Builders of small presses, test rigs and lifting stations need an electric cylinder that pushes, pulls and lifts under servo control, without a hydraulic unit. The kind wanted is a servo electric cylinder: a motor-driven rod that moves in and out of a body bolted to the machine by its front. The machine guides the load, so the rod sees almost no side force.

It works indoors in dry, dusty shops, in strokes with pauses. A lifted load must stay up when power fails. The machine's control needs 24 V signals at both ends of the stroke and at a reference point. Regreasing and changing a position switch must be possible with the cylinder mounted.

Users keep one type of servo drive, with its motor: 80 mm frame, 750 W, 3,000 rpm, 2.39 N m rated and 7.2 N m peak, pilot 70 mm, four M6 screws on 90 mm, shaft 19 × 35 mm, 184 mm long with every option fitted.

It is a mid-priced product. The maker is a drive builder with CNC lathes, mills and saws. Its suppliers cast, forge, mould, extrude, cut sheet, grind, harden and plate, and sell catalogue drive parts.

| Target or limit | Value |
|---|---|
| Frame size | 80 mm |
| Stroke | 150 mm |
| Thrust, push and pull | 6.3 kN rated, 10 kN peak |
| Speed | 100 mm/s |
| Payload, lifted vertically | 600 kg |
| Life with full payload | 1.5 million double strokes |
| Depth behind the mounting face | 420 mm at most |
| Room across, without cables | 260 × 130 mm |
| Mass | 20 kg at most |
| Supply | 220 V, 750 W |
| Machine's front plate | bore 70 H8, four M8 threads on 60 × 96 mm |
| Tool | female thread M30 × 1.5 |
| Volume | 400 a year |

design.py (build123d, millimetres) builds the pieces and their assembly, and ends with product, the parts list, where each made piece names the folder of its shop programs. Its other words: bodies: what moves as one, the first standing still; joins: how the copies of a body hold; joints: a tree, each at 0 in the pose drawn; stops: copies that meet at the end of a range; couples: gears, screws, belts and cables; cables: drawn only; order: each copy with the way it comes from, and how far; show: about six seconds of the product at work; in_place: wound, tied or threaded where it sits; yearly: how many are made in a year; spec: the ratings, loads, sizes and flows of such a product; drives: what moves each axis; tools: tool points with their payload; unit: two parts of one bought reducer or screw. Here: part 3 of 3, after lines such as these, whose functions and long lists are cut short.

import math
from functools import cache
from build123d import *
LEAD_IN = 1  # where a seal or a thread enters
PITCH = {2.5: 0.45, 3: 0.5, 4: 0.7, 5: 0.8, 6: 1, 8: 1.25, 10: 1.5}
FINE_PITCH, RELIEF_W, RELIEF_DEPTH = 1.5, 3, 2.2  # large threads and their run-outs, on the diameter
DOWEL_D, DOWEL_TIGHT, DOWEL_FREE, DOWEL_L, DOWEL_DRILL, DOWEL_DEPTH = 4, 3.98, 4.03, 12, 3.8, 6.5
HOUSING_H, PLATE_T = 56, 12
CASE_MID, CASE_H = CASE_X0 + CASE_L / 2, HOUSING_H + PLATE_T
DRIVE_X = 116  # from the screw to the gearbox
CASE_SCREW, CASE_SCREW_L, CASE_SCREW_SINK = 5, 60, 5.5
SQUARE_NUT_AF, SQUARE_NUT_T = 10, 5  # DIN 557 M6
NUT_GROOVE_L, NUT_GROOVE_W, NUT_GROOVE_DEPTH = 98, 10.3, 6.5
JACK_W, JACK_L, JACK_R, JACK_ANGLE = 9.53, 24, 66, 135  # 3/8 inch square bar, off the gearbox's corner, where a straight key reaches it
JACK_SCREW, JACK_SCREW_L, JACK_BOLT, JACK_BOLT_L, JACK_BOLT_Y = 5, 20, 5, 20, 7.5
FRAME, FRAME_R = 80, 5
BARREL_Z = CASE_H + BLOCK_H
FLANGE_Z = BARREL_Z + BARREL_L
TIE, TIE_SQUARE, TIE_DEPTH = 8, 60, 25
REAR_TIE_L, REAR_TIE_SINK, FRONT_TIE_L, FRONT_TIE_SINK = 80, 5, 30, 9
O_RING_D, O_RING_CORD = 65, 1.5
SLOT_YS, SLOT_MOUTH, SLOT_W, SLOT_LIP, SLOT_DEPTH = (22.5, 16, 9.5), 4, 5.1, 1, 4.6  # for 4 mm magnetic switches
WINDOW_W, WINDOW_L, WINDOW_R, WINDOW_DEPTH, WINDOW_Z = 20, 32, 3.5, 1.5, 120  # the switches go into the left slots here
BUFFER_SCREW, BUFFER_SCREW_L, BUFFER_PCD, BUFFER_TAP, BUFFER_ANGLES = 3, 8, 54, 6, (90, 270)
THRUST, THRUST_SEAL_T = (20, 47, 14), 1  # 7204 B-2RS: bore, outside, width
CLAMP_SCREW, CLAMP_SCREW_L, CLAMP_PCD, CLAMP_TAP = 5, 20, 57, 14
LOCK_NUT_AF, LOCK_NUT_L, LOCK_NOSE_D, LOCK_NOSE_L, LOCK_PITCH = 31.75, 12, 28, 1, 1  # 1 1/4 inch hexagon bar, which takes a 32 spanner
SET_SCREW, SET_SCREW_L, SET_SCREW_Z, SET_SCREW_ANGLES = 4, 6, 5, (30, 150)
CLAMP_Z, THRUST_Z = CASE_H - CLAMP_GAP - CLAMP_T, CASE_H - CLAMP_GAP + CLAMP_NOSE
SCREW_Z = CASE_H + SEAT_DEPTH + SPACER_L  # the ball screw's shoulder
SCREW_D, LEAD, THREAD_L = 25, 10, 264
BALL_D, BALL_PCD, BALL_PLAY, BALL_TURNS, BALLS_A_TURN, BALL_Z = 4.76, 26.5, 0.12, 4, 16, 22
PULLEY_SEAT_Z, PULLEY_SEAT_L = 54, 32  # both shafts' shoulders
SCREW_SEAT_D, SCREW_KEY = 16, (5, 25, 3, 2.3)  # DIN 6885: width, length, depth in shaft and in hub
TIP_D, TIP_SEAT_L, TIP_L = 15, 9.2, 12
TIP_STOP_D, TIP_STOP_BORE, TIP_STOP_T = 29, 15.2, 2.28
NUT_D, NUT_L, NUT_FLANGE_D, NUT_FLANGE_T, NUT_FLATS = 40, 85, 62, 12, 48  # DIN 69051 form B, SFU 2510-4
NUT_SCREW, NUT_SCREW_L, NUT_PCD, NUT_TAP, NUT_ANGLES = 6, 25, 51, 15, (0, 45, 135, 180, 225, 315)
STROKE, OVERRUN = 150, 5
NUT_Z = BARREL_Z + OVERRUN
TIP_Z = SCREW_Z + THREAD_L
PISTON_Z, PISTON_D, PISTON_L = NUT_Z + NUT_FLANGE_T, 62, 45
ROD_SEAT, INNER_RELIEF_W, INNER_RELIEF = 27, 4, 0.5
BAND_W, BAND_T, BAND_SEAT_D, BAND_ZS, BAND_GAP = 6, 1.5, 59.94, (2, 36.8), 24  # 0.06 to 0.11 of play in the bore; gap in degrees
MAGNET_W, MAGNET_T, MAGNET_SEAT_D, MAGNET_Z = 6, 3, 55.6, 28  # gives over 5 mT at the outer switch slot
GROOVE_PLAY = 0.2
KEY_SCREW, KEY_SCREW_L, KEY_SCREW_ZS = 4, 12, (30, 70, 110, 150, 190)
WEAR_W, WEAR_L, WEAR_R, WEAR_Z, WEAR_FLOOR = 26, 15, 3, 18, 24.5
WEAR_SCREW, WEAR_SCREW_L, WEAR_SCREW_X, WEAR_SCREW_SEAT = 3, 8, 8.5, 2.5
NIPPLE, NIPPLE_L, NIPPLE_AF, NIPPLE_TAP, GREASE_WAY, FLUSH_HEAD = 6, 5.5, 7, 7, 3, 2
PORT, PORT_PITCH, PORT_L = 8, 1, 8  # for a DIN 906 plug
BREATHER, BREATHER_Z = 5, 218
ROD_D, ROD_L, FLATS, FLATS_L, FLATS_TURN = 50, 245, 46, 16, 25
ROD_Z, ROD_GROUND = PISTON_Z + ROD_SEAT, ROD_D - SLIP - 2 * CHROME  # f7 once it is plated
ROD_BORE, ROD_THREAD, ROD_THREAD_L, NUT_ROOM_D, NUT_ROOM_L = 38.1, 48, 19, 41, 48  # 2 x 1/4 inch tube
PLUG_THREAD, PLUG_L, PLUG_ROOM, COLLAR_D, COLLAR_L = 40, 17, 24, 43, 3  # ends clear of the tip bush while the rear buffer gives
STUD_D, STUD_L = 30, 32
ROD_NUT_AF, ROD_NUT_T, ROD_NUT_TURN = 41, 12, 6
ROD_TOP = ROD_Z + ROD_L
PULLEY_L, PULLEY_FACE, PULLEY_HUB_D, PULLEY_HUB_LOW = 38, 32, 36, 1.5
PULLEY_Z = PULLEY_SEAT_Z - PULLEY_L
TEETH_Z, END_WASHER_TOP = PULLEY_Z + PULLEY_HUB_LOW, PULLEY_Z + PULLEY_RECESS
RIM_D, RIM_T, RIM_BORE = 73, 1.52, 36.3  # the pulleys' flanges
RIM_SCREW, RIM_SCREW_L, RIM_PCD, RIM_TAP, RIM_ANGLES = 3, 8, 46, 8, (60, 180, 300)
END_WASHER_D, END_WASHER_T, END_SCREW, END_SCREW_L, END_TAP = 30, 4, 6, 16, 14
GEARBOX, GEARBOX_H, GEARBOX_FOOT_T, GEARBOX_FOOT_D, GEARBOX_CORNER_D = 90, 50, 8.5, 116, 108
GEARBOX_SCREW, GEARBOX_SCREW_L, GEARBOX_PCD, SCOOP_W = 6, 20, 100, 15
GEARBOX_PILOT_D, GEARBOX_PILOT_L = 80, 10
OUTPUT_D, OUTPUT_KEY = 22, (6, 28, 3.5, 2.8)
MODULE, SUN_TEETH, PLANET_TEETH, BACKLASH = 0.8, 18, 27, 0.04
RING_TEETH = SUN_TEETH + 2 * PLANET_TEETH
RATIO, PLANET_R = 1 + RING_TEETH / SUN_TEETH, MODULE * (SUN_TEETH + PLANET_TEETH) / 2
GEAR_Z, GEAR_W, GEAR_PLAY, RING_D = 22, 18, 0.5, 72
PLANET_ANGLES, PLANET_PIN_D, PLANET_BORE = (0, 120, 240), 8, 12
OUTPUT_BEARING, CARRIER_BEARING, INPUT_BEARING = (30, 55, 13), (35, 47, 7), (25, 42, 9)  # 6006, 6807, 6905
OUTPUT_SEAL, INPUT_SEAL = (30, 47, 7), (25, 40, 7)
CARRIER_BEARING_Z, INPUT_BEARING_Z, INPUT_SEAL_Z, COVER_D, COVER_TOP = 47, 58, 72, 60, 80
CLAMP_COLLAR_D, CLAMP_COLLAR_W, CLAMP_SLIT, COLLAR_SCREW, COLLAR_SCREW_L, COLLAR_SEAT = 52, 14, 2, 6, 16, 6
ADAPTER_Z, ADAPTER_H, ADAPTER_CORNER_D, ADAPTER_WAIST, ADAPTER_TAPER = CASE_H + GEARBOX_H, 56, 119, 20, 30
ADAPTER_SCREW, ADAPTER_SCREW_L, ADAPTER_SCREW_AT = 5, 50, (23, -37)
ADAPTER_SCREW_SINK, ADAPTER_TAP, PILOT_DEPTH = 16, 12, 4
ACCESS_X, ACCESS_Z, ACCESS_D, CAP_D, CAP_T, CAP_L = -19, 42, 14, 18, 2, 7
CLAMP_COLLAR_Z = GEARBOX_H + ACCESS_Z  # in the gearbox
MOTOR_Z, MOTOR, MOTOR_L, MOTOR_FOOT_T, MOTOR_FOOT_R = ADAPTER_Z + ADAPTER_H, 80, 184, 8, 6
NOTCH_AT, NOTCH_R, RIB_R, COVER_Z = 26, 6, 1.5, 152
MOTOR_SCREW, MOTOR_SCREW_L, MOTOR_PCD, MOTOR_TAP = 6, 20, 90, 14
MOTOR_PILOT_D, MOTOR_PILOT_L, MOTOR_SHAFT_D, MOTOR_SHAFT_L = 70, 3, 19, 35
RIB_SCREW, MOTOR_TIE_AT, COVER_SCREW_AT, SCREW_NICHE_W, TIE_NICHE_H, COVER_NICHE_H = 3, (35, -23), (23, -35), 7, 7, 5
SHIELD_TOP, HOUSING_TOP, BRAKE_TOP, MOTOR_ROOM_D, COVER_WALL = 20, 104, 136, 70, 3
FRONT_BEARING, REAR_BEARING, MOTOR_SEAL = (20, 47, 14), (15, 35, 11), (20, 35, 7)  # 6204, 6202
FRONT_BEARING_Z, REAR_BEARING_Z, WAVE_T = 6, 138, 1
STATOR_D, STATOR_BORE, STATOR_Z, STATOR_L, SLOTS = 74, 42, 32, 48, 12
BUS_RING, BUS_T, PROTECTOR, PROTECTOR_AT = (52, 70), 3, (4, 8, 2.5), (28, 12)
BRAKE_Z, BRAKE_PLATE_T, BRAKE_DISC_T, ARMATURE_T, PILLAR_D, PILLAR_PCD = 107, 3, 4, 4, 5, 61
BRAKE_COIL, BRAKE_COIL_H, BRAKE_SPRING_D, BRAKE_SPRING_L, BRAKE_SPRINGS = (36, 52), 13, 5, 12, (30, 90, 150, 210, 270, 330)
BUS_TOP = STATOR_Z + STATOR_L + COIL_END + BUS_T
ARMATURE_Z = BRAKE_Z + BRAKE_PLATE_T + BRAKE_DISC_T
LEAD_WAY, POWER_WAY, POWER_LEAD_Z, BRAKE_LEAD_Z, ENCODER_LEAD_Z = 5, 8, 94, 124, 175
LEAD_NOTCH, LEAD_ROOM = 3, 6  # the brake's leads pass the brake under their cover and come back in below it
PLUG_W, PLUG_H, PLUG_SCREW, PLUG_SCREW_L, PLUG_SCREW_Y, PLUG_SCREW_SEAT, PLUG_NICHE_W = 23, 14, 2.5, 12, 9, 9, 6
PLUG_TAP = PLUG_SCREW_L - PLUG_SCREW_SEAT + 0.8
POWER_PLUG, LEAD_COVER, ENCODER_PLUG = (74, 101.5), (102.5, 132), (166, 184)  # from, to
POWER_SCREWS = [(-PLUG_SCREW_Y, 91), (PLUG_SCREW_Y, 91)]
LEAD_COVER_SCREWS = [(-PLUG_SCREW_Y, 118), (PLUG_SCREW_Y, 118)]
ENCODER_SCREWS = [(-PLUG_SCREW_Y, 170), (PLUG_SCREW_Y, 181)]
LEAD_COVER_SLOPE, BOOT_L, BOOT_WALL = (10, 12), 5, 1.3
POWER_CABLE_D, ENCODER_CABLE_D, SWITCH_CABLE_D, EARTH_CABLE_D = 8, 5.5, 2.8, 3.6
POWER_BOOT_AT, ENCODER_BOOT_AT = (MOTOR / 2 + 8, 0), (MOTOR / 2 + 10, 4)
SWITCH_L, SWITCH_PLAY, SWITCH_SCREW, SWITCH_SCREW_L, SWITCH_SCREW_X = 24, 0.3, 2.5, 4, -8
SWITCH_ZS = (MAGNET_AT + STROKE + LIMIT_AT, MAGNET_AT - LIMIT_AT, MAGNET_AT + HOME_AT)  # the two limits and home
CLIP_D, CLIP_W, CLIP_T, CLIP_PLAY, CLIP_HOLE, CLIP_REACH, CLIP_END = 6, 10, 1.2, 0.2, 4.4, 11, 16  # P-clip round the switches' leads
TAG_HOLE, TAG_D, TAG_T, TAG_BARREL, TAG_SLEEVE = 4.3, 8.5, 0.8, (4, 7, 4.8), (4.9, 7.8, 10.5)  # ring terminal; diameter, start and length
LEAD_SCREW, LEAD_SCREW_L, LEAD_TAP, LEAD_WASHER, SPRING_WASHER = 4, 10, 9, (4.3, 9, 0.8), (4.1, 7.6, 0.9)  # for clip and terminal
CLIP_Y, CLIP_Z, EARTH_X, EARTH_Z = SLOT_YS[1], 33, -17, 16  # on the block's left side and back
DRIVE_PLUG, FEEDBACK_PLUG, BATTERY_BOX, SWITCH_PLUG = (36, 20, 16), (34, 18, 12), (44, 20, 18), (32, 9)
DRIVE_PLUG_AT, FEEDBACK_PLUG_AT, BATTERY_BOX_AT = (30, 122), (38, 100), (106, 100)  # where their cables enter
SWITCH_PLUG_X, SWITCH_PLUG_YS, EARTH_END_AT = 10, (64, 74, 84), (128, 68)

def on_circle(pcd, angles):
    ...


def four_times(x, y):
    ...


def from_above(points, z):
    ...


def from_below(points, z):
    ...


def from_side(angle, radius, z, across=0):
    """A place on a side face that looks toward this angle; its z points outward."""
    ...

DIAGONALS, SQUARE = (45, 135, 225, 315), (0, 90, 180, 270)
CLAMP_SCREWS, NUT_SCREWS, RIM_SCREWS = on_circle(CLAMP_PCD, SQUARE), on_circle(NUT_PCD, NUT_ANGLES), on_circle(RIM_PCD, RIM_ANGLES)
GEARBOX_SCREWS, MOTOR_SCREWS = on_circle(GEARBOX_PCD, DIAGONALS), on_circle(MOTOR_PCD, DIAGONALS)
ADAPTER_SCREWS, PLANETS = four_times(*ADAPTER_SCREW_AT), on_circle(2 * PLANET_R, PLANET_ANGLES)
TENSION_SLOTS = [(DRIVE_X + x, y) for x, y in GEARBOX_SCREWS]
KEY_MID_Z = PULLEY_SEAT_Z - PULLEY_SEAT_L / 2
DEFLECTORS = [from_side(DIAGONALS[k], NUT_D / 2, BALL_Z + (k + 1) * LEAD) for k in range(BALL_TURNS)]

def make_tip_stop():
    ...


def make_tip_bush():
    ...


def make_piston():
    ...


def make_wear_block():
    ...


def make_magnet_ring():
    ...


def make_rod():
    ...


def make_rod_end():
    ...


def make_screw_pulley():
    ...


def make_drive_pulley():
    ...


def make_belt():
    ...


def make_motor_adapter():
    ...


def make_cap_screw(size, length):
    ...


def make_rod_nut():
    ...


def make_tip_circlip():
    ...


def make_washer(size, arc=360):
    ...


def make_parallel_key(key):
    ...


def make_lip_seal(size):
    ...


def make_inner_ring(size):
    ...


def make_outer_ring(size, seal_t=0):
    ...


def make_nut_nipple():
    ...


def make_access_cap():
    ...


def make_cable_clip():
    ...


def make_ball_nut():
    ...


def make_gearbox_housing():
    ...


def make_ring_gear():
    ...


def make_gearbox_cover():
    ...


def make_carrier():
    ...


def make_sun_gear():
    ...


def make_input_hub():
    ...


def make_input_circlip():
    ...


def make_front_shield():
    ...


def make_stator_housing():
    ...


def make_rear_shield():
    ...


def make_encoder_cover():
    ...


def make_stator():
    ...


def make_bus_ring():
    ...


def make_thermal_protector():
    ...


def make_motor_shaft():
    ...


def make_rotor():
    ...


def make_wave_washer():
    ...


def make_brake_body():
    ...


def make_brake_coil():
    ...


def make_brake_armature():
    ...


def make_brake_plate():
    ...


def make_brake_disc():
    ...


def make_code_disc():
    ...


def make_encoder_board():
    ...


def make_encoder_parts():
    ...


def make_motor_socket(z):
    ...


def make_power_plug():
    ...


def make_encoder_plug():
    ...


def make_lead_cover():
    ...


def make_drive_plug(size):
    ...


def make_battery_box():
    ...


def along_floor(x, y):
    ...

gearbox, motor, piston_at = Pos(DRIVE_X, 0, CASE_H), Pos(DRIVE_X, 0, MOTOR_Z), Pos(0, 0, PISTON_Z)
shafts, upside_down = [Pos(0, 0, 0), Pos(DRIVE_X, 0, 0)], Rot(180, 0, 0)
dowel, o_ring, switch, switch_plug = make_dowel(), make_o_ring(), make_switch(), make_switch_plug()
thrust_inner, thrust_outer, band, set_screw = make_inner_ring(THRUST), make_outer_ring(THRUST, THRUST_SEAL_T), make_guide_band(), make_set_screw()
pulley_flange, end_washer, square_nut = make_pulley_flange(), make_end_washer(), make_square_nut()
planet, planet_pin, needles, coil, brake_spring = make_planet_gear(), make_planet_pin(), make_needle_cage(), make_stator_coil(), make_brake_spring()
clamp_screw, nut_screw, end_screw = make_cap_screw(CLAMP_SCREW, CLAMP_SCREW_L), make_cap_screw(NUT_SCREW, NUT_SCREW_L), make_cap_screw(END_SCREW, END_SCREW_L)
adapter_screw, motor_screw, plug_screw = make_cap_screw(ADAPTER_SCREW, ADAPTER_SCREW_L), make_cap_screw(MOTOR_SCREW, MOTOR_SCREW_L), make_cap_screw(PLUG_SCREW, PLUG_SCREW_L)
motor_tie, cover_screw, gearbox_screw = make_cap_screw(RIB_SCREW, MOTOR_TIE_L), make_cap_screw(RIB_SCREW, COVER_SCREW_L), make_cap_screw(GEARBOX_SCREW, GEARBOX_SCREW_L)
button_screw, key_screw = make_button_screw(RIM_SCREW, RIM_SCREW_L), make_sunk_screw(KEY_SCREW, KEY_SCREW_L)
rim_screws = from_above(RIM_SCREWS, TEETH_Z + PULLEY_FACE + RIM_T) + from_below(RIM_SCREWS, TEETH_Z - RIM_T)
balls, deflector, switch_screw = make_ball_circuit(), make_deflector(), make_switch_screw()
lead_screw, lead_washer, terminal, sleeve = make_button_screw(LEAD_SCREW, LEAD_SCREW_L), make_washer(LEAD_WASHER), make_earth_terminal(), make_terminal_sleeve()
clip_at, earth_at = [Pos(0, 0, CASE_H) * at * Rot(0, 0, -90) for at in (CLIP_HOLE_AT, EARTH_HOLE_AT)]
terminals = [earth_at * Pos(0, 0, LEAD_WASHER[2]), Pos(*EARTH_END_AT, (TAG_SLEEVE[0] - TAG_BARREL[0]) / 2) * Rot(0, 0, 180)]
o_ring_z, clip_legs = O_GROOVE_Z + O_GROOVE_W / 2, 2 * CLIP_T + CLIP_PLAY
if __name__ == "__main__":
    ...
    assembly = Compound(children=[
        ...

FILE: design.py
        *[from_side(a, THRUST[0] / 2, THRUST_Z - LOCK_NUT_L + SET_SCREW_Z) * set_screw for a in SET_SCREW_ANGLES],  # Set screw
        Pos(0, 0, TIP_Z) * make_tip_stop(),  # Tip stop-1
        Pos(0, 0, TIP_Z + TIP_STOP_T) * make_tip_bush(),  # Tip bush-1
        Pos(0, 0, TIP_Z + TIP_SEAT_L) * make_tip_circlip(),  # Tip circlip-1
        # nut, piston and rod
        Pos(0, 0, NUT_Z) * make_ball_nut(),  # Ball nut-1
        *[Pos(0, 0, NUT_Z + BALL_Z + k * LEAD) * balls for k in range(BALL_TURNS)],  # Ball circuit
        *[Pos(0, 0, NUT_Z) * at * deflector for at in DEFLECTORS],  # Ball deflector
        from_side(90, NUT_FLATS / 2, NUT_Z + NUT_FLANGE_T / 2) * make_nut_nipple(),  # Nut nipple-1
        *[at * nut_screw for at in from_below(NUT_SCREWS, NUT_Z)],  # Nut screw
        piston_at * make_piston(),  # Piston-1
        *[piston_at * Pos(0, 0, z + GROOVE_PLAY / 2) * band for z in BAND_ZS],  # Guide band
        piston_at * Pos(0, 0, MAGNET_Z + GROOVE_PLAY / 2) * make_magnet_ring(),  # Magnet ring-1
        piston_at * Pos(0, WEAR_FLOOR, WEAR_Z) * Rot(-90, 0, 0) * make_wear_block(),  # Wear block-1
        *[piston_at * from_side(90, WEAR_FLOOR + WEAR_SCREW_SEAT, WEAR_Z, side * WEAR_SCREW_X) * button_screw for side in (-1, 1)],  # Wear block screw
        Pos(0, 0, ROD_Z) * Rot(0, 0, FLATS_TURN) * make_rod(),  # Rod-1
        Pos(0, 0, ROD_TOP) * make_rod_end(),  # Rod end-1
        Pos(0, 0, ROD_TOP) * Rot(0, 0, ROD_NUT_TURN) * make_rod_nut(),  # Rod nut-1
        # belt drive
        Pos(0, 0, PULLEY_Z) * make_screw_pulley(),  # Screw pulley-1
        Pos(DRIVE_X, 0, PULLEY_Z) * make_drive_pulley(),  # Drive pulley-1
        from_side(0, SCREW_SEAT_D / 2 - SCREW_KEY[2], KEY_MID_Z) * make_parallel_key(SCREW_KEY),  # Screw key-1
        shafts[1] * from_side(0, OUTPUT_D / 2 - OUTPUT_KEY[2], KEY_MID_Z) * make_parallel_key(OUTPUT_KEY),  # Output key-1
        *[shaft * Pos(0, 0, z) * pulley_flange for shaft in shafts for z in (TEETH_Z + PULLEY_FACE, TEETH_Z - RIM_T)],  # Pulley flange
        *[shaft * at * button_screw for shaft in shafts for at in rim_screws],  # Pulley flange screw
        *[shaft * Pos(0, 0, END_WASHER_TOP - END_WASHER_T) * end_washer for shaft in shafts],  # End washer
        *[shaft * Pos(0, 0, END_WASHER_TOP - END_WASHER_T) * upside_down * end_screw for shaft in shafts],  # End screw
        Pos(0, 0, TEETH_Z + PULLEY_FACE / 2) * make_belt(),  # Belt-1
        # gearbox
        gearbox * make_gearbox_housing(),  # Gearbox housing-1
        gearbox * make_ring_gear(),  # Ring gear-1
        gearbox * make_gearbox_cover(),  # Gearbox cover-1
        gearbox * make_carrier(),  # Planet carrier-1
        *[gearbox * Pos(x, y) * planet_pin for x, y in PLANETS],  # Planet pin
        *[gearbox * Pos(x, y) * needles for x, y in PLANETS],  # Needle cage
        *[gearbox * Rot(0, 0, a) * Pos(PLANET_R, 0) * planet for a in PLANET_ANGLES],  # Planet gear
        gearbox * make_sun_gear(),  # Sun gear-1
        gearbox * make_input_hub(),  # Input hub-1
        gearbox * make_input_circlip(),  # Input circlip-1
        gearbox * from_side(-90, COLLAR_SEAT, CLAMP_COLLAR_Z, ACCESS_X) * make_cap_screw(COLLAR_SCREW, COLLAR_SCREW_L),  # Collar screw-1
        gearbox * make_outer_ring(OUTPUT_BEARING),  # Output bearing outer-1
        gearbox * make_inner_ring(OUTPUT_BEARING),  # Output bearing inner-1
        gearbox * Pos(0, 0, CARRIER_BEARING_Z) * make_outer_ring(CARRIER_BEARING),  # Carrier bearing outer-1
        gearbox * Pos(0, 0, CARRIER_BEARING_Z) * make_inner_ring(CARRIER_BEARING),  # Carrier bearing inner-1
        gearbox * Pos(0, 0, INPUT_BEARING_Z) * make_outer_ring(INPUT_BEARING),  # Input bearing outer-1
        gearbox * Pos(0, 0, INPUT_BEARING_Z) * make_inner_ring(INPUT_BEARING),  # Input bearing inner-1
        gearbox * Pos(0, 0, -GEARBOX_PILOT_L) * make_lip_seal(OUTPUT_SEAL),  # Output seal-1
        gearbox * Pos(0, 0, INPUT_SEAL_Z + INPUT_SEAL[2]) * upside_down * make_lip_seal(INPUT_SEAL),  # Input seal-1
        *[at * gearbox_screw for at in from_above(TENSION_SLOTS, CASE_H + GEARBOX_FOOT_T)],  # Gearbox screw
        *[at * square_nut for at in from_above(TENSION_SLOTS, HOUSING_H + NUT_GROOVE_DEPTH - SQUARE_NUT_T)],  # Square nut
        # adapter
        Pos(DRIVE_X, 0, ADAPTER_Z) * make_motor_adapter(),  # Motor adapter-1
        *[motor * at * adapter_screw for at in from_above(ADAPTER_SCREWS, -ADAPTER_SCREW_SINK)],  # Adapter screw
        shafts[1] * from_side(-90, GEARBOX / 2, ADAPTER_Z + ACCESS_Z, ACCESS_X) * make_access_cap(),  # Access cap-1
        *[motor * at * motor_screw for at in from_above(MOTOR_SCREWS, MOTOR_FOOT_T)],  # Motor screw
        # servo motor
        motor * make_front_shield(),  # Motor front shield-1
        motor * make_stator_housing(),  # Motor housing-1
        motor * make_rear_shield(),  # Motor rear shield-1
        motor * make_encoder_cover(),  # Encoder cover-1
        *[motor * at * motor_tie for at in from_above(four_times(*MOTOR_TIE_AT), COVER_Z)],  # Motor tie screw
        *[motor * at * cover_screw for at in from_above(four_times(*COVER_SCREW_AT), MOTOR_L - COVER_NICHE_H)],  # Encoder cover screw
        motor * make_stator(),  # Motor stator-1
        *[motor * Rot(0, 0, 360 * k / SLOTS) * coil for k in range(SLOTS)],  # Stator coil
        motor * make_bus_ring(),  # Bus ring-1
        motor * make_thermal_protector(),  # Thermal protector-1
        motor * make_motor_shaft(),  # Motor shaft-1
        motor * make_rotor(),  # Motor rotor-1
        motor * Pos(0, 0, FRONT_BEARING_Z) * make_outer_ring(FRONT_BEARING),  # Motor front bearing outer-1
        motor * Pos(0, 0, FRONT_BEARING_Z) * make_inner_ring(FRONT_BEARING),  # Motor front bearing inner-1
        motor * Pos(0, 0, REAR_BEARING_Z) * make_outer_ring(REAR_BEARING),  # Motor rear bearing outer-1
        motor * Pos(0, 0, REAR_BEARING_Z) * make_inner_ring(REAR_BEARING),  # Motor rear bearing inner-1
        motor * make_wave_washer(),  # Wave washer-1
        motor * Pos(0, 0, MOTOR_SEAL[2] - MOTOR_PILOT_L) * upside_down * make_lip_seal(MOTOR_SEAL),  # Motor oil seal-1
        motor * make_brake_body(),  # Brake body-1
        motor * make_brake_coil(),  # Brake coil-1
        *[motor * at * brake_spring for at in from_above(on_circle(PILLAR_PCD, BRAKE_SPRINGS), ARMATURE_Z + ARMATURE_T)],  # Brake spring
        motor * make_brake_armature(),  # Brake armature-1
        motor * make_brake_plate(),  # Brake plate-1
        motor * make_brake_disc(),  # Brake disc-1
        motor * make_code_disc(),  # Encoder disc-1
        motor * make_encoder_board(),  # Encoder board-1
        motor * make_encoder_parts(),  # Encoder chips-1
        motor * make_motor_socket(POWER_LEAD_Z),  # Power socket-1
        motor * make_motor_socket(ENCODER_LEAD_Z),  # Encoder socket-1
        motor * make_lead_cover(),  # Brake lead cover-1
        *[motor * from_side(0, MOTOR / 2 + PLUG_SCREW_SEAT, z, y) * plug_screw for y, z in LEAD_COVER_SCREWS],  # Lead cover screw
        # plugs
        motor * make_power_plug(),  # Power plug-1
        motor * make_encoder_plug(),  # Encoder plug-1
        *[motor * from_side(0, MOTOR / 2 + PLUG_SCREW_SEAT, z, y) * plug_screw for y, z in POWER_SCREWS + ENCODER_SCREWS],  # Plug screw
        Pos(*DRIVE_PLUG_AT) * make_drive_plug(DRIVE_PLUG),  # Drive plug-1
        Pos(*BATTERY_BOX_AT) * make_battery_box(),  # Battery box-1
        Pos(*FEEDBACK_PLUG_AT) * make_drive_plug(FEEDBACK_PLUG),  # Feedback plug-1
        *[along_floor(SWITCH_PLUG_X, y) * switch_plug for y in SWITCH_PLUG_YS],  # Switch plug
        # clip for the switches' leads, earth lead
        clip_at * Pos(CLIP_REACH, 0) * Rot(0, 0, 180) * make_cable_clip(),  # Cable clip-1
        *[at * lead_washer for at in (clip_at * Pos(0, 0, clip_legs), earth_at)],  # Lead washer
        clip_at * Pos(0, 0, clip_legs + LEAD_WASHER[2]) * lead_screw,  # Clip screw-1
        *[at * terminal for at in terminals],  # Earth terminal
        *[at * sleeve for at in terminals],  # Terminal sleeve
        terminals[0] * Pos(0, 0, TAG_T) * make_washer(SPRING_WASHER, 355),  # Spring washer-1
        terminals[0] * Pos(0, 0, TAG_T + SPRING_WASHER[2]) * lead_screw,  # Earth screw-1
    ])


# ======== Product
BLACK, SILVER = "#33414e anodised aluminium", "#ccd3d6 anodised aluminium"
MOTOR_PAINT, PLUG_PLASTIC, BUFFER_PLASTIC = "#343e48 paint", "#2e3842 plastic", "#d9a441 plastic"
SERVO = "AC servo motor, 80 frame, 750 W 220 V 4.8 A, 3000 rpm, with thermal protector, 24 V holding brake of 3.2 N m and 23 bit absolute encoder"
REDUCER = "planetary gearbox, 90 frame, one stage 5:1, under 8 arcmin"
BALL_SCREW = f"ball screw and nut 25 x 10, C7, thread {THREAD_L} long, ends machined, nut {NUT_L} long with M6 grease port in its flange, 29 kN"
TERMINAL = "crimp ring terminal M4, blue, 1.5-2.5 mm2"
THRUST_BEARING = "angular contact ball bearing 7204 B-2RS, 20 x 47 x 14, sealed and greased for life, paired back to back"
MOTOR_TORQUE, MOTOR_RPM, EFFICIENCY = 2.39, 3000, 0.84
THRUST_N = round(2000 * math.pi * MOTOR_TORQUE * RATIO * EFFICIENCY / LEAD, -2)
ROD_SPEED = MOTOR_RPM / 60 / RATIO * LEAD


def copies(name, count, first=1):
    return [f"{name}-{k}" for k in range(first, first + count)]


def thread(male, d, start, end, pitch=None):
    start, end = [p if isinstance(p, tuple) else (0, 0, p) for p in (start, end)]
    return {"male": male, "d": d, "pitch": pitch or PITCH[d], "from": start, "to": end}


def tapped(d, points, start, end):
    return [thread(False, d, (x, y, start), (x, y, end)) for x, y in points]


def plug_threads(screws):
    return [thread(False, PLUG_SCREW, (MOTOR / 2, y, z), (MOTOR / 2 - PLUG_TAP, y, z)) for y, z in screws]


def made(name, material, finish, **more):
    return {name: {"folder": name.lower().replace(" ", "_"), "material": material, "finish": finish, **more}}


def bought(name, what, material, finish, grams, **more):
    return {name: {"bought": what, "material": material, "finish": finish, "grams": grams, **more}}


def screws(name, standard, size, length, finish="blackened steel"):
    return {name: {"bought": f"{standard} M{size}x{length}", "finish": finish}}


def bearing_of(unit, name, outer_grams, inner_grams):
    return bought(f"{name} outer", unit, "bearing steel", "bright steel", outer_grams) | bought(f"{name} inner", unit, "bearing steel", "bright steel", inner_grams)


def cable(d, finish, *points):
    """A cable on the frame; at each point it runs from the point before toward the next."""
    ways = [(Vector(b) - Vector(a)).normalized() for a, b in zip([points[0], *points], [*points[1:], points[-1]])]
    return {"d": d, "finish": finish, "through": [["frame", list(p), [round(v, 3) for v in way]] for p, way in zip(points, ways)]}


def in_motor(*points):
    return [(DRIVE_X + x, y, MOTOR_Z + z) for x, y, z in points]

def switch_cable(slot_y, z, k):
    """Down the switch's slot, through the clip, over the case and down behind it to the k-th plug."""
    inside, plug_y, low = -FRAME / 2 + SLOT_DEPTH / 2, SWITCH_PLUG_YS[k], SWITCH_PLUG[1] / 2
    (u, v), = on_circle(CLIP_D - SWITCH_CABLE_D, [60 + 120 * k])
    x, y, clip_z = u - FRAME / 2 - CLIP_T - CLIP_D / 2, CLIP_Y + v, CASE_H + CLIP_Z
    return cable(SWITCH_CABLE_D, "black rubber", (inside, slot_y, z - SWITCH_L / 2), (inside, slot_y, BARREL_Z + 26), (inside, slot_y, BARREL_Z + 22), (x, (y + slot_y) / 2, BARREL_Z + 4),
                 (x, y, clip_z + CLIP_W), (x, y, clip_z + CLIP_W / 2), (x, y, clip_z - CLIP_W / 2), (x, y, clip_z - CLIP_W), (x, y + 10, 80 - 2 * k), (x, 46, 77 - 2 * k), (x, 60 + 5 * k, 72 + k),
                 (x, plug_y, 52), (x + 4, plug_y, 24), (x + 24, plug_y, low + 1), (0, plug_y, low), (SWITCH_PLUG_X, plug_y, low))


def earth_cable():
    """From the terminal on the block's back, over the case and down to the terminal for the cabinet's earth bar."""
    (end_x, end_y), mouth, low = EARTH_END_AT, sum(TAG_BARREL[1:]), TAG_SLEEVE[0] / 2
    y, z = FRAME / 2 + LEAD_WASHER[2] + TAG_BARREL[0] / 2, CASE_H + EARTH_Z
    return cable(EARTH_CABLE_D, "#7fae2e plastic", (EARTH_X + mouth, y, z), (4, y, z), (14, y, z), (29, 54, z - 2), (36, 65, 66), (39, end_y, 36), (46, end_y, 11), (64, end_y, low), (74, end_y, low), (end_x - mouth, end_y, low))


def locked(name, count, into, first=1):
    """Screws set in thread locker."""
    return [[screw, into, "glue"] for screw in copies(name, count, first)]


def put(names, way, travel, **more):
    return {"put": [names] if isinstance(names, str) else names, "from": way, "travel": travel, **more}


def outward(angle):
    return [round(math.cos(math.radians(angle)), 4), round(math.sin(math.radians(angle)), 4), 0]


UP, DOWN, RIGHT, BACK, LEFT, FRONT = [0, 0, 1], [0, 0, -1], *map(outward, SQUARE)
SCREW_AXIS, DRIVE_AXIS = {"at": [0, 0, THRUST_Z + THRUST[2]], "axis": UP}, {"at": [DRIVE_X, 0, CASE_H], "axis": UP}

GEARBOX_FIXED = ["Gearbox housing-1", "Ring gear-1", "Gearbox cover-1", "Output bearing outer-1", "Carrier bearing outer-1", "Input bearing outer-1", "Output seal-1", "Input seal-1"]
GEARBOX_OUTPUT = ["Planet carrier-1", *copies("Planet pin", 3), *copies("Needle cage", 3), "Output bearing inner-1", "Carrier bearing inner-1"]
GEARBOX_INPUT = ["Sun gear-1", "Input hub-1", "Input circlip-1", "Input bearing inner-1"]
BALL_NUT = ["Ball nut-1", *copies("Ball circuit", BALL_TURNS), *copies("Ball deflector", BALL_TURNS)]
MOTOR_FIXED = [
    "Motor front shield-1", "Motor housing-1", "Motor rear shield-1", "Encoder cover-1", *copies("Motor tie screw", 4), *copies("Encoder cover screw", 4),
    "Motor stator-1", *copies("Stator coil", SLOTS), "Bus ring-1", "Thermal protector-1", "Motor front bearing outer-1", "Motor rear bearing outer-1", "Wave washer-1", "Motor oil seal-1",
    "Brake body-1", "Brake coil-1", *copies("Brake spring", len(BRAKE_SPRINGS)), "Brake armature-1", "Brake plate-1",
    "Encoder board-1", "Encoder chips-1", "Power socket-1", "Encoder socket-1", "Brake lead cover-1", *copies("Lead cover screw", 2)]
MOTOR_TURNING = ["Motor shaft-1", "Motor rotor-1", "Motor front bearing inner-1", "Motor rear bearing inner-1", "Brake disc-1", "Encoder disc-1"]

product = {
    "name": "Fold-back servo electric cylinder, 80 frame, 150 mm stroke",
    "yearly": 400,
    "pieces": {
        **made("Belt housing", "aluminium 6061-T6", BLACK),
        **made("Top plate", "aluminium 6061-T6", BLACK),
        **made("Jack block", "steel C45", "blackened steel"),
        **made("Bearing block", "aluminium 6061-T6", BLACK),
        **made("Barrel", "aluminium 6063-T6", SILVER),
        **made("Front flange", "aluminium 6061-T6", BLACK),
        **made("Motor adapter", "aluminium 6061-T6", BLACK),
        **made("Front buffer", "TPU", BUFFER_PLASTIC),
        **made("Rear buffer", "TPU", BUFFER_PLASTIC),
        **made("Guide key", "steel C45", "bright steel"),
        **made("Clamp plate", "steel C45", "blackened steel"),
        **made("Bearing spacer", "steel C45", "bright steel"),
        **made("Bearing nut", "steel C45", "blackened steel"),
        **made("Tip stop", "mild steel S235", "blackened steel"),
        **made("Tip bush", "acetal (POM)", "white plastic"),
        **made("Piston", "aluminium 7075-T6", "aluminium", threads=[thread(False, ROD_THREAD, ROD_SEAT + INNER_RELIEF_W, PISTON_L, FINE_PITCH)]),
        **made("Wear block", "phosphor bronze", "bronze"),
        **made("Guide band", "PTFE", "#7a5a3a plastic", flexible=True),
        **made("Rod", "steel C45", "chrome", threads=[thread(True, ROD_THREAD, 0, ROD_THREAD_L, FINE_PITCH), thread(False, PLUG_THREAD, ROD_L - PLUG_ROOM + INNER_RELIEF_W, ROD_L - COLLAR_L, FINE_PITCH)]),
        **made("Rod end", "steel C45", "chrome", threads=[thread(True, PLUG_THREAD, -PLUG_L, -COLLAR_L - RELIEF_W, FINE_PITCH), thread(True, STUD_D, RELIEF_W, STUD_L, FINE_PITCH)]),
        **made("Screw pulley", "aluminium 6061-T6", "aluminium"),
        **made("Drive pulley", "aluminium 6061-T6", "aluminium"),
        **made("Pulley flange", "aluminium 5052-H32", "aluminium"),
        **made("End washer", "free-cutting steel 11SMnPb30", "zinc steel"),

        **screws("Case screw", "ISO4762", CASE_SCREW, CASE_SCREW_L),
        **screws("Rear tie screw", "ISO4762", TIE, REAR_TIE_L),
        **screws("Front tie screw", "ISO4762", TIE, FRONT_TIE_L),
        **screws("Clamp screw", "ISO4762", CLAMP_SCREW, CLAMP_SCREW_L),
        **screws("Nut screw", "ISO4762", NUT_SCREW, NUT_SCREW_L),
        **screws("End screw", "ISO4762", END_SCREW, END_SCREW_L),
        **screws("Gearbox screw", "ISO4762", GEARBOX_SCREW, GEARBOX_SCREW_L),
        **screws("Adapter screw", "ISO4762", ADAPTER_SCREW, ADAPTER_SCREW_L),
        **screws("Motor screw", "ISO4762", MOTOR_SCREW, MOTOR_SCREW_L),
        **screws("Plug screw", "ISO4762", PLUG_SCREW, PLUG_SCREW_L),
        **screws("Collar screw", "ISO4762", COLLAR_SCREW, COLLAR_SCREW_L),
        **screws("Switch screw", "ISO4026", SWITCH_SCREW, SWITCH_SCREW_L),
        **screws("Jack screw", "ISO4026", JACK_SCREW, JACK_SCREW_L),
        **screws("Jack block screw", "ISO4762", JACK_BOLT, JACK_BOLT_L),
        **screws("Key screw", "ISO10642", KEY_SCREW, KEY_SCREW_L),
        **screws("Wear block screw", "ISO7380", WEAR_SCREW, WEAR_SCREW_L),
        **screws("Pulley flange screw", "ISO7380", RIM_SCREW, RIM_SCREW_L),
        **screws("Buffer screw", "ISO7380", BUFFER_SCREW, BUFFER_SCREW_L),
        **screws("Clip screw", "ISO7380", LEAD_SCREW, LEAD_SCREW_L),
        **screws("Earth screw", "ISO7380", LEAD_SCREW, LEAD_SCREW_L, "zinc steel"),
        "Lead washer": {"bought": f"ISO7089 M{LEAD_SCREW}"},
        "Dowel": {"bought": f"ISO2338 {DOWEL_D}x{DOWEL_L}"},
        "O-ring": {"bought": f"ORING {O_RING_D}x{O_RING_CORD}", "material": "rubber NBR", "finish": "black rubber"},
        **bought("Set screw", "set screw with brass tip M4 x 6", "steel", "blackened steel", 0.4, threads=[thread(True, SET_SCREW, LEAD_IN, SET_SCREW_L)]),
        **bought("Square nut", "square nut DIN 557 M6", "steel", "zinc steel", 2.8, threads=[thread(False, GEARBOX_SCREW, 0, SQUARE_NUT_T)]),
        **bought("Rod nut", "piston rod nut M30 x 1.5, 41 across flats", "steel", "#b9a678 zinc steel", 69, threads=[thread(False, STUD_D, 0, ROD_NUT_T, FINE_PITCH)]),
        **bought("Screw key", "parallel key DIN6885 A 5 x 5 x 25, steel C45", "steel C45", "bright steel", 4.7),
        **bought("Output key", "parallel key DIN6885 A 6 x 6 x 28, steel C45", "steel C45", "bright steel", 7.5),
        **bought("Tip circlip", "shaft circlip DIN 471 15 x 1, groove 14.3 x 1.1", "spring steel", "blackened spring steel", 0.72, flexible=True),
        **bought("Front bush", "wrapped composite bush 50 x 55 x 20", "mild steel strip with sintered bronze and PTFE lining", "tin-plated steel", 62),
        **bought("Dust seal", "rotary shaft seal 28 x 35 x 4, type A, nbr", "rubber NBR", "black rubber", 3),  # keeps the screw's spent grease in the barrel
        **bought("Wiper", "rod wiper 50 x 58 x 5, polyurethane", "TPU", "black rubber", 4),
        **bought("Magnet ring", "flexible bonded neodymium magnet strip 6 x 3, self-adhesive", "rubber", "#3a3a3c rubber", 15, flexible=True),
        **bought("Grease nipple", "brass grease nipple M6 x 1 with cone head", "brass", "brass", 3.1, threads=[thread(True, NIPPLE, -NIPPLE_L, 0)]),
        **bought("Nut nipple", "flush grease nipple M6 x 1 with funnel head", "steel", "zinc steel", 1.5, threads=[thread(True, NIPPLE, -NIPPLE_L, 0)]),
        **bought("Port plug", "taper screw plug DIN906 M8x1, steel, hexagon socket 4", "mild steel S235", "blackened steel", 2.5, threads=[thread(True, PORT, 0, -PORT_L, PORT_PITCH) | {"taper": "1:16"}]),
        **bought("Breather", "sintered breather M5", "brass", "brass", 2.4, threads=[thread(True, BREATHER, -5, 0)]),
        **bought("Access cap", "ribbed push-in plug for a 14 mm hole", "TPE", "#3b4652 plastic", 0.9),
        **bought("Belt", "timing belt round-tooth 8 mm, 30 wide, endless, 440 long, 55 teeth", "rubber", "black rubber", 63, flexible=True),
        **bought("Magnetic switch", "solid-state magnetic slot switch 10 to 30 V 100 mA", "PA6-GF30", "black plastic", 2, threads=tapped(SWITCH_SCREW, [(SWITCH_SCREW_X, 0)], SWITCH_PLAY, SLOT_DEPTH)),
        **bought("Cable clip", "nylon P-clip 6 mm, 10 wide, M4, black", "PA6", "black plastic", 0.65, flexible=True),
        **bought("Earth terminal", TERMINAL, "copper", "tin", 0.74),
        **bought("Terminal sleeve", TERMINAL, "PVC", "blue plastic", 0.09),
        **bought("Spring washer", "spring lock washer M4, DIN 127 B, 4.1 x 7.6 x 0.9", "spring steel", "zinc steel", 0.19),
        **bearing_of(THRUST_BEARING, "Thrust bearing", 78, 32),
        **bought("Ball screw", BALL_SCREW, "bearing steel", "bright steel", 1115, threads=[
            thread(True, THRUST[0], PULLEY_SEAT_Z - SCREW_Z, THRUST_Z - SCREW_Z - 1, LOCK_PITCH),
            thread(False, END_SCREW, PULLEY_SEAT_Z - PULLEY_SEAT_L - SCREW_Z, PULLEY_SEAT_Z - PULLEY_SEAT_L - SCREW_Z + END_TAP)]),
        **bought("Ball nut", BALL_SCREW, "bearing steel", "grey steel", 510, threads=[thread(False, NIPPLE, (0, NUT_FLATS / 2, NUT_FLANGE_T / 2), (0, NUT_FLATS / 2 - NIPPLE_TAP, NUT_FLANGE_T / 2))]),
        **bought("Ball circuit", BALL_SCREW, "bearing steel", "chrome", 7.1),
        **bought("Ball deflector", BALL_SCREW, "PA6-GF30", "#b0442f plastic", 0.3),

        **bought("Gearbox housing", REDUCER, "aluminium", SILVER, 610, threads=tapped(ADAPTER_SCREW, ADAPTER_SCREWS, GEARBOX_H, GEARBOX_H - ADAPTER_TAP)),
        **bought("Ring gear", REDUCER, "steel", "grey steel", 228),
        **bought("Gearbox cover", REDUCER, "aluminium", "aluminium", 162),
        **bought("Planet carrier", REDUCER, "steel", "bright steel", 598, threads=[thread(False, END_SCREW, PULLEY_SEAT_Z - PULLEY_SEAT_L - CASE_H, PULLEY_SEAT_Z - PULLEY_SEAT_L - CASE_H + END_TAP)]),
        **bought("Planet pin", REDUCER, "bearing steel", "bright steel", 12),
        **bought("Needle cage", REDUCER, "bearing steel", "bright steel", 6),
        **bought("Planet gear", REDUCER, "steel", "grey steel", 37),
        **bought("Sun gear", REDUCER, "steel", "grey steel", 49),
        **bought("Input hub", REDUCER, "steel", "blackened steel", 255, threads=[thread(False, COLLAR_SCREW, (ACCESS_X, CLAMP_SLIT / 2, CLAMP_COLLAR_Z), (ACCESS_X, CLAMP_COLLAR_W, CLAMP_COLLAR_Z))]),
        **bought("Input circlip", REDUCER, "spring steel", "blackened steel", 2),
        **bearing_of(REDUCER, "Output bearing", 80, 37),
        **bearing_of(REDUCER, "Carrier bearing", 19, 11),
        **bearing_of(REDUCER, "Input bearing", 28, 14),
        **bought("Output seal", REDUCER, "rubber NBR", "black rubber", 14),
        **bought("Input seal", REDUCER, "rubber NBR", "black rubber", 11),

        **bought("Motor front shield", SERVO, "aluminium", MOTOR_PAINT, 257),
        **bought("Motor housing", SERVO, "aluminium", MOTOR_PAINT, 296, threads=plug_threads(POWER_SCREWS)),
        **bought("Motor rear shield", SERVO, "aluminium", MOTOR_PAINT, 358),
        **bought("Encoder cover", SERVO, "aluminium", MOTOR_PAINT, 176, threads=plug_threads(ENCODER_SCREWS)),
        **bought("Motor tie screw", SERVO, "steel", "grey steel", 8.2),
        **bought("Encoder cover screw", SERVO, "steel", "grey steel", 2.4),
        **bought("Motor stator", SERVO, "electrical steel", "grey steel", 620),
        **bought("Stator coil", SERVO, "copper", "copper", 32),
        **bought("Bus ring", SERVO, "PBT-GF30", "#e6dfc8 plastic", 20),
        **bought("Thermal protector", SERVO, "epoxy", "#2f6fb0 plastic", 0.3),
        **bought("Motor shaft", SERVO, "steel", "bright steel", 553),
        **bought("Motor rotor", SERVO, "steel", "nickel", 282),
        **bearing_of(SERVO, "Motor front bearing", 76, 31),
        **bearing_of(SERVO, "Motor rear bearing", 32, 13),
        **bought("Wave washer", SERVO, "spring steel", "blackened steel", 1),
        **bought("Motor oil seal", SERVO, "rubber NBR", "black rubber", 9),
        **bought("Brake body", SERVO, "steel", "zinc steel", 307),
        **bought("Brake coil", SERVO, "copper", "copper", 95),
        **bought("Brake spring", SERVO, "spring steel", "bright steel", 0.5),
        **bought("Brake armature", SERVO, "steel", "grey steel", 97),
        **bought("Brake plate", SERVO, "steel", "zinc steel", 77),
        **bought("Brake disc", SERVO, "phenolic laminate", "#6b4a2b plastic", 16),
        **bought("Encoder disc", SERVO, "glass", "chrome", 6),
        **bought("Encoder board", SERVO, "FR4", "green plastic", 8),
        **bought("Encoder chips", SERVO, "epoxy", "black plastic", 2),
        **bought("Power socket", SERVO, "PBT-GF30", "black plastic", 2),
        **bought("Encoder socket", SERVO, "PBT-GF30", "black plastic", 2),
        **bought("Brake lead cover", SERVO, "PBT-GF30", PLUG_PLASTIC, 10),
        **bought("Lead cover screw", SERVO, "steel", "grey steel", 0.7),

        **bought("Power plug", "angled servo power plug, 8 poles, 250 V 15 A", "PBT-GF30", PLUG_PLASTIC, 14),
        **bought("Encoder plug", "angled servo encoder plug, 7 poles", "PBT-GF30", PLUG_PLASTIC, 9),
        **bought("Drive plug", "keyed cable plug, 8 poles, 250 V 15 A", "PA6", "#e6e2d6 plastic", 14),
        **bought("Battery box", "encoder battery box with a 3.6 V cell", "ABS", "black plastic", 26),
        **bought("Feedback plug", "keyed screened signal plug, 8 poles", "PA6", "black plastic", 10),
        **bought("Switch plug", "moulded-on sensor plug M8, 3 pins, 60 V 3 A", "PA6", "black plastic", 5),
    },
    "bodies": {
        "frame": ["Belt housing-1"],
        "rod": [*BALL_NUT, "Nut nipple-1", *copies("Nut screw", 6), "Piston-1", *copies("Guide band", 2), "Magnet ring-1", "Wear block-1", *copies("Wear block screw", 2), "Rod-1", "Rod end-1", "Rod nut-1"],
        # The tip bush floats on its seat and may lag behind the screw
        "screw": ["Ball screw-1", "Bearing spacer-1", *copies("Thrust bearing inner", 2), "Bearing nut-1", *copies("Set screw", 2), "Tip stop-1", "Tip bush-1", "Tip circlip-1",
                  "Screw pulley-1", "Screw key-1", *copies("Pulley flange", 2), *copies("Pulley flange screw", 6), "End washer-1", "End screw-1"],
        "output": [*GEARBOX_OUTPUT, "Drive pulley-1", "Output key-1", *copies("Pulley flange", 2, 3), *copies("Pulley flange screw", 6, 7), "End washer-2", "End screw-2"],
        "rotor": [*MOTOR_TURNING, *GEARBOX_INPUT, "Collar screw-1"],
        **{f"planet {k}": [f"Planet gear-{k}"] for k in (1, 2, 3)},
    },
    "joins": [
        ["Front bush-1", "Front flange-1", "press"], ["Dust seal-1", "Bearing block-1", "press"], ["Access cap-1", "Motor adapter-1", "press"],
        ["Motor shaft-1", "Input hub-1", "clamp"], ["Magnet ring-1", "Piston-1", "glue"],
        ["Rod end-1", "Rod-1", "glue"],  # retaining compound, so that it stays in when a tool is screwed off
        # Medium thread locker, which a key breaks for service, on what turns, travels, lies inside or keeps the belt tight; it also seals the key screws' holes
        ["Rod-1", "Piston-1", "glue"], *locked("Nut screw", 6, "Piston-1"), *locked("Wear block screw", 2, "Piston-1"), *locked("Key screw", len(KEY_SCREW_ZS), "Guide key-1"),
        *locked("Clamp screw", 4, "Bearing block-1"), *locked("Buffer screw", 2, "Bearing block-1"), ["Bearing nut-1", "Ball screw-1", "glue"],
        ["Jack screw-1", "Jack block-1", "glue"], *[[screw, nut, "glue"] for screw, nut in zip(copies("Gearbox screw", 4), copies("Square nut", 4))],
        *locked("End screw", 1, "Ball screw-1"), *locked("End screw", 1, "Planet carrier-1", 2),
        *locked("Pulley flange screw", 6, "Screw pulley-1"), *locked("Pulley flange screw", 6, "Drive pulley-1", 7),
        *[[dowel, seat, "press"] for dowel, seat in zip(copies("Dowel", 5), ["Top plate-1", "Top plate-1", "Bearing block-1", "Bearing block-1", "Front flange-1"])],
    ],
    "joints": [
        {"name": "stroke", "type": "slide", "on": "frame", "moves": "rod", "at": [0, 0, FLANGE_Z], "axis": UP, "range": [-OVERRUN, STROKE + OVERRUN]},
        {"name": "screw", "type": "hinge", "on": "frame", "moves": "screw", **SCREW_AXIS},
        {"name": "output", "type": "hinge", "on": "frame", "moves": "output", **DRIVE_AXIS},
        {"name": "rotor", "type": "hinge", "on": "frame", "moves": "rotor", "at": [DRIVE_X, 0, MOTOR_Z], "axis": UP},
        *[{"name": f"planet {k}", "type": "hinge", "on": "output", "moves": f"planet {k}", "at": [DRIVE_X + x, y, CASE_H + GEAR_Z + GEAR_W / 2], "axis": UP} for k, (x, y) in enumerate(PLANETS, 1)],
    ],
    "stops": [
        {"joint": "stroke", "at": -OVERRUN, "between": ["Ball nut-1", "Rear buffer-1"]},
        {"joint": "stroke", "at": STROKE + OVERRUN, "between": ["Piston-1", "Front buffer-1"]},
    ],
    "couples": [
        {"follows": "screw", "drive": "stroke", "ratio": -360 / LEAD, "between": ["Ball screw-1", "Ball nut-1"], "unit": True},
        {"follows": "output", "drive": "screw", "ratio": 1, "between": ["Drive pulley-1", "Screw pulley-1"], "belt": "Belt-1"},
        {"follows": "rotor", "drive": "output", "ratio": RATIO, "between": ["Sun gear-1", "Planet carrier-1"], "unit": True},
        *[{"follows": f"planet {k}", "drive": "output", "ratio": -RING_TEETH / PLANET_TEETH, "between": [f"Planet gear-{k}", "Planet carrier-1"], "unit": True} for k in (1, 2, 3)],
    ],
    # The drive limits the motor's 7.2 N m peak to 10 kN at the rod. Payload and rod weigh 5.9 kN; the rest brings them and the rotor to full speed in 0.07 s.
    "drives": [{"joint": "stroke", "by": ["Motor stator-1", "Motor rotor-1"], "rated": THRUST_N, "peak": 10000, "speed": ROD_SPEED, "brake": True}],
    "tools": [{"on": "Rod end-1", "at": [0, 0, ROD_TOP + STUD_L], "payload_kg": 600}],
    # Rails, all from the cabinet, where a 10 A breaker guards the servo drive and a 2 A fuse the 24 V:
    #   220 V three-phase from the servo drive, 4.8 A, 14.4 A peak, and earth: drive plug, the power cable's four 18 AWG cores, power plug, bus ring; earth to the motor housing.
    #   Earth for the cylinder's own body: a 2.5 mm2 lead from the cabinet's earth bar to the earth screw, on a bare spot of the bearing block.
    #   24 V 0.5 A from the drive's brake output: two more cores of the power cable, power plug, power socket, brake lead, brake coil.
    #   The thermal protector's contact, to the drive's fault input: the last two cores of the power cable.
    #   5 V 0.2 A and RS-485 from the drive's feedback input, 3.6 V from the battery box: feedback plug, encoder cable, encoder plug, encoder board.
    #   24 V 0.1 A to each magnetic switch, by its own lead and M8 plug: home to the drive's home input, the normally closed limits to its travel limit inputs.
    #   The cabinet's stop button makes the drive brake to rest and opens the brake's 24 V; its relay opens both safe-torque-off inputs 0.2 s later (stop category 1).
    #   The brake's springs then hold 3.2 N m, against 1.9 N m from the payload.
    "cables": [
        cable(POWER_CABLE_D, "black rubber", *in_motor((*POWER_BOOT_AT, POWER_PLUG[0] - BOOT_L + 2), (48.5, 0, 65)), (169.5, 3.5, 225), (180, 10, 209), (193, 18, 188), (202.5, 28, 164), (204.5, 38, 139),
              (195, 50, 109), (179, 59, 86), (160, 66, 76), (134, 77, 72), (104, 96, 54), (78, 116, 26), (52, 122, 10), (DRIVE_PLUG_AT[0] + 8, DRIVE_PLUG_AT[1], DRIVE_PLUG[2] / 2), (*DRIVE_PLUG_AT, DRIVE_PLUG[2] / 2)),
        cable(ENCODER_CABLE_D, "black rubber", *in_motor((*ENCODER_BOOT_AT, ENCODER_PLUG[0] - BOOT_L + 2), (52, 4.5, 158)), (175.5, 8, 317), (185.5, 14, 283), (196, 22, 237), (206, 30, 186), (212, 38, 143),
              (211, 46, 112), (202, 56, 78), (189, 64, 52), (174, 72, 37), (146, 87, 19), (BATTERY_BOX_AT[0] + 12, BATTERY_BOX_AT[1], BATTERY_BOX[2] / 2), (*BATTERY_BOX_AT, BATTERY_BOX[2] / 2)),
        cable(ENCODER_CABLE_D, "black rubber", (BATTERY_BOX_AT[0] - BATTERY_BOX[0], BATTERY_BOX_AT[1], BATTERY_BOX[2] / 2), (*FEEDBACK_PLUG_AT, FEEDBACK_PLUG[2] / 2)),
        cable(2.5, "red plastic", *in_motor((MOTOR / 2, -1, POWER_LEAD_Z), (36, -1, POWER_LEAD_Z), (28, -1, BUS_TOP))),
        cable(1, "white plastic", *in_motor((MOTOR / 2, 2, POWER_LEAD_Z), (35, 2, POWER_LEAD_Z), (PROTECTOR_AT[0], PROTECTOR_AT[1] - PROTECTOR[1] / 2, BUS_TOP + 1))),
        cable(1.5, "yellow plastic", *in_motor((MOTOR / 2, 1, POWER_LEAD_Z + 2.5), (36, 1, POWER_LEAD_Z + 2.5), (31.5, 0.5, 101), (36, 0, HOUSING_TOP + LEAD_NOTCH / 2), (MOTOR / 2, 0, HOUSING_TOP + LEAD_NOTCH / 2),
                                               (44.5, 0, 110), (44.5, 0, BRAKE_LEAD_Z - 5), (MOTOR / 2, 0, BRAKE_LEAD_Z), (34, 0, BRAKE_LEAD_Z), (BRAKE_COIL[1] / 2, 0, BRAKE_LEAD_Z))),
        cable(3, "blue plastic", *in_motor((MOTOR / 2, 0, ENCODER_LEAD_Z), (24, 0, ENCODER_LEAD_Z))),
        *[switch_cable(y, z, k) for k, (y, z) in enumerate(zip(SLOT_YS, SWITCH_ZS))],
        earth_cable(),
    ],
    "order": [
        {"put": ["Bearing block-1"]},
        put("Dust seal-1", DOWN, 50),
        put("Bearing spacer-1", DOWN, 45),
        put(["Thrust bearing outer-2", "Thrust bearing inner-2"], DOWN, 40),
        put(["Thrust bearing outer-1", "Thrust bearing inner-1"], DOWN, 30),
        put("Rear buffer-1", UP, 25),
        put(copies("Buffer screw", 2), UP, 25),
        put("O-ring-1", UP, 20),
        put("Dowel-3", DOWN, 15),
        put("Dowel-4", UP, 15),
        {"group": "piston", "steps": [
            {"put": ["Piston-1"]},
            put("Wear block-1", BACK, 15),
            put(copies("Wear block screw", 2), BACK, 15),
            {"put": ["Magnet ring-1"], "in_place": "opened"},
            {"put": copies("Guide band", 2), "in_place": "opened"}]},
        {"group": "screw and rod", "steps": [
            {"put": ["Ball screw-1", *BALL_NUT]},
            put("Nut nipple-1", BACK, 15),
            put("@piston", UP, 250),
            put(copies("Nut screw", 6), DOWN, 30),
            put("Tip stop-1", UP, 35),
            put("Tip bush-1", UP, 30),
            put("Tip circlip-1", UP, 10),
            put("Rod-1", UP, 225)]},
        put("@screw and rod", UP, 115),
        put("Bearing nut-1", DOWN, 55),
        *[put(f"Set screw-{k}", outward(a), 12) for k, a in enumerate(SET_SCREW_ANGLES, 1)],
        put("Clamp plate-1", DOWN, 55),
        put(copies("Clamp screw", 4), DOWN, 25),  # crosswise to 5 N m: 20 kN on the outer rings
        {"group": "barrel", "steps": [
            {"put": ["Barrel-1"]},
            put("Guide key-1", UP, 220),
            put(copies("Key screw", len(KEY_SCREW_ZS)), BACK, 20),
            put("Grease nipple-1", BACK, 15),
            put("Breather-1", LEFT, 15)]},
        put("@barrel", UP, 290),
        put("Port plug-1", BACK, 15),
        {"group": "top plate", "steps": [{"put": ["Top plate-1"]}, put(copies("Dowel", 2), DOWN, 15), put("Jack block-1", UP, 15), put(copies("Jack block screw", 2), UP, 25)]},
        put("@top plate", DOWN, 55),
        put(copies("Rear tie screw", 4), DOWN, 90),
        put("Front buffer-1", UP, 75),
        {"group": "front flange", "steps": [
            {"put": ["Front flange-1"]},
            put("Front bush-1", DOWN, 30),
            put("Wiper-1", UP, 15),
            put("O-ring-2", DOWN, 20),
            put("Dowel-5", DOWN, 15)]},
        put("@front flange", UP, 55),
        put(copies("Front tie screw", 4), UP, 45),
        put("Rod end-1", UP, 25),
        put("Rod nut-1", UP, 40),
        put([*GEARBOX_FIXED, *GEARBOX_OUTPUT, *copies("Planet gear", 3), *GEARBOX_INPUT], UP, 55),
        put(copies("Square nut", 4), DOWN, 15),
        put(copies("Gearbox screw", 4), UP, 70),  # only snug until the jack screw has tightened the belt, then 7 N m
        put(["Screw key-1", "Output key-1"], RIGHT, 10),
        *[{"group": name, "steps": [{"put": [f"{name}-1"]}, put(f"Pulley flange-{2 * k + 1}", UP, 10), put(copies("Pulley flange screw", 3, 6 * k + 1), UP, 15)]} for k, name in enumerate(("Screw pulley", "Drive pulley"))],
        put("@Screw pulley", DOWN, 40),
        put("@Drive pulley", DOWN, 40),
        put(copies("End washer", 2), DOWN, 10),
        put(copies("End screw", 2), DOWN, 25),
        put("Belt-1", DOWN, 45),
        put(["Pulley flange-2", "Pulley flange-4"], DOWN, 20),
        put(copies("Pulley flange screw", 3, 4) + copies("Pulley flange screw", 3, 10), DOWN, 15),
        put("Jack screw-1", outward(JACK_ANGLE), 20),  # until each span pulls 280 N and rings at 190 Hz
        put("Motor adapter-1", UP, 60),
        put(copies("Adapter screw", 4), UP, 70),
        put([*MOTOR_FIXED, *MOTOR_TURNING], UP, 45),
        put(copies("Motor screw", 4), UP, 30),
        put("Collar screw-1", FRONT, 60),  # sold in the collar, and only tightened now
        put("Access cap-1", FRONT, 15),
        put("Belt housing-1", DOWN, 55),
        put(copies("Case screw", 6), DOWN, 70),
        put(["Power plug-1", "Encoder plug-1"], RIGHT, 15),
        put(copies("Plug screw", 4), RIGHT, 20),
        *[{"put": [f"Magnetic switch-{k}"], "path": [[0, 0, BARREL_Z + WINDOW_Z - z], [-2 * SLOT_DEPTH, 0, 0]]} for k, z in enumerate(SWITCH_ZS, 1)],
        put(copies("Switch screw", 3), LEFT, 10),
        put("Cable clip-1", LEFT, 15),
        put("Lead washer-1", LEFT, 10),
        put("Clip screw-1", LEFT, 15),
        put("Lead washer-2", BACK, 10),
        put(["Earth terminal-1", "Terminal sleeve-1"], BACK, 10),
        put("Spring washer-1", BACK, 10),
        put("Earth screw-1", BACK, 15),
        put(["Drive plug-1", "Battery box-1", "Feedback plug-1", *copies("Switch plug", 3)], BACK, 30),  # they come on their cables
        put(["Earth terminal-2", "Terminal sleeve-2"], UP, 10),
    ],
    "show": [{"move": {"stroke": 120}, "seconds": 1.8}, {"move": {"stroke": STROKE}, "seconds": 1.4}, {"move": {"stroke": STROKE}, "seconds": 0.5}, {"move": {"stroke": 0}, "seconds": 2.3}],
    "spec": {
        "grams": 17000,
        "volts": 220, "watts": 750,
        "mates": [["Rod end-1", "M30x1.5"]],
        "loads": [{"on": "Rod end-1", "newtons": THRUST_N, "way": way, "at": [0, 0, ROD_TOP + STUD_L]} for way in (DOWN, UP)],  # it pushes and pulls
    },
}
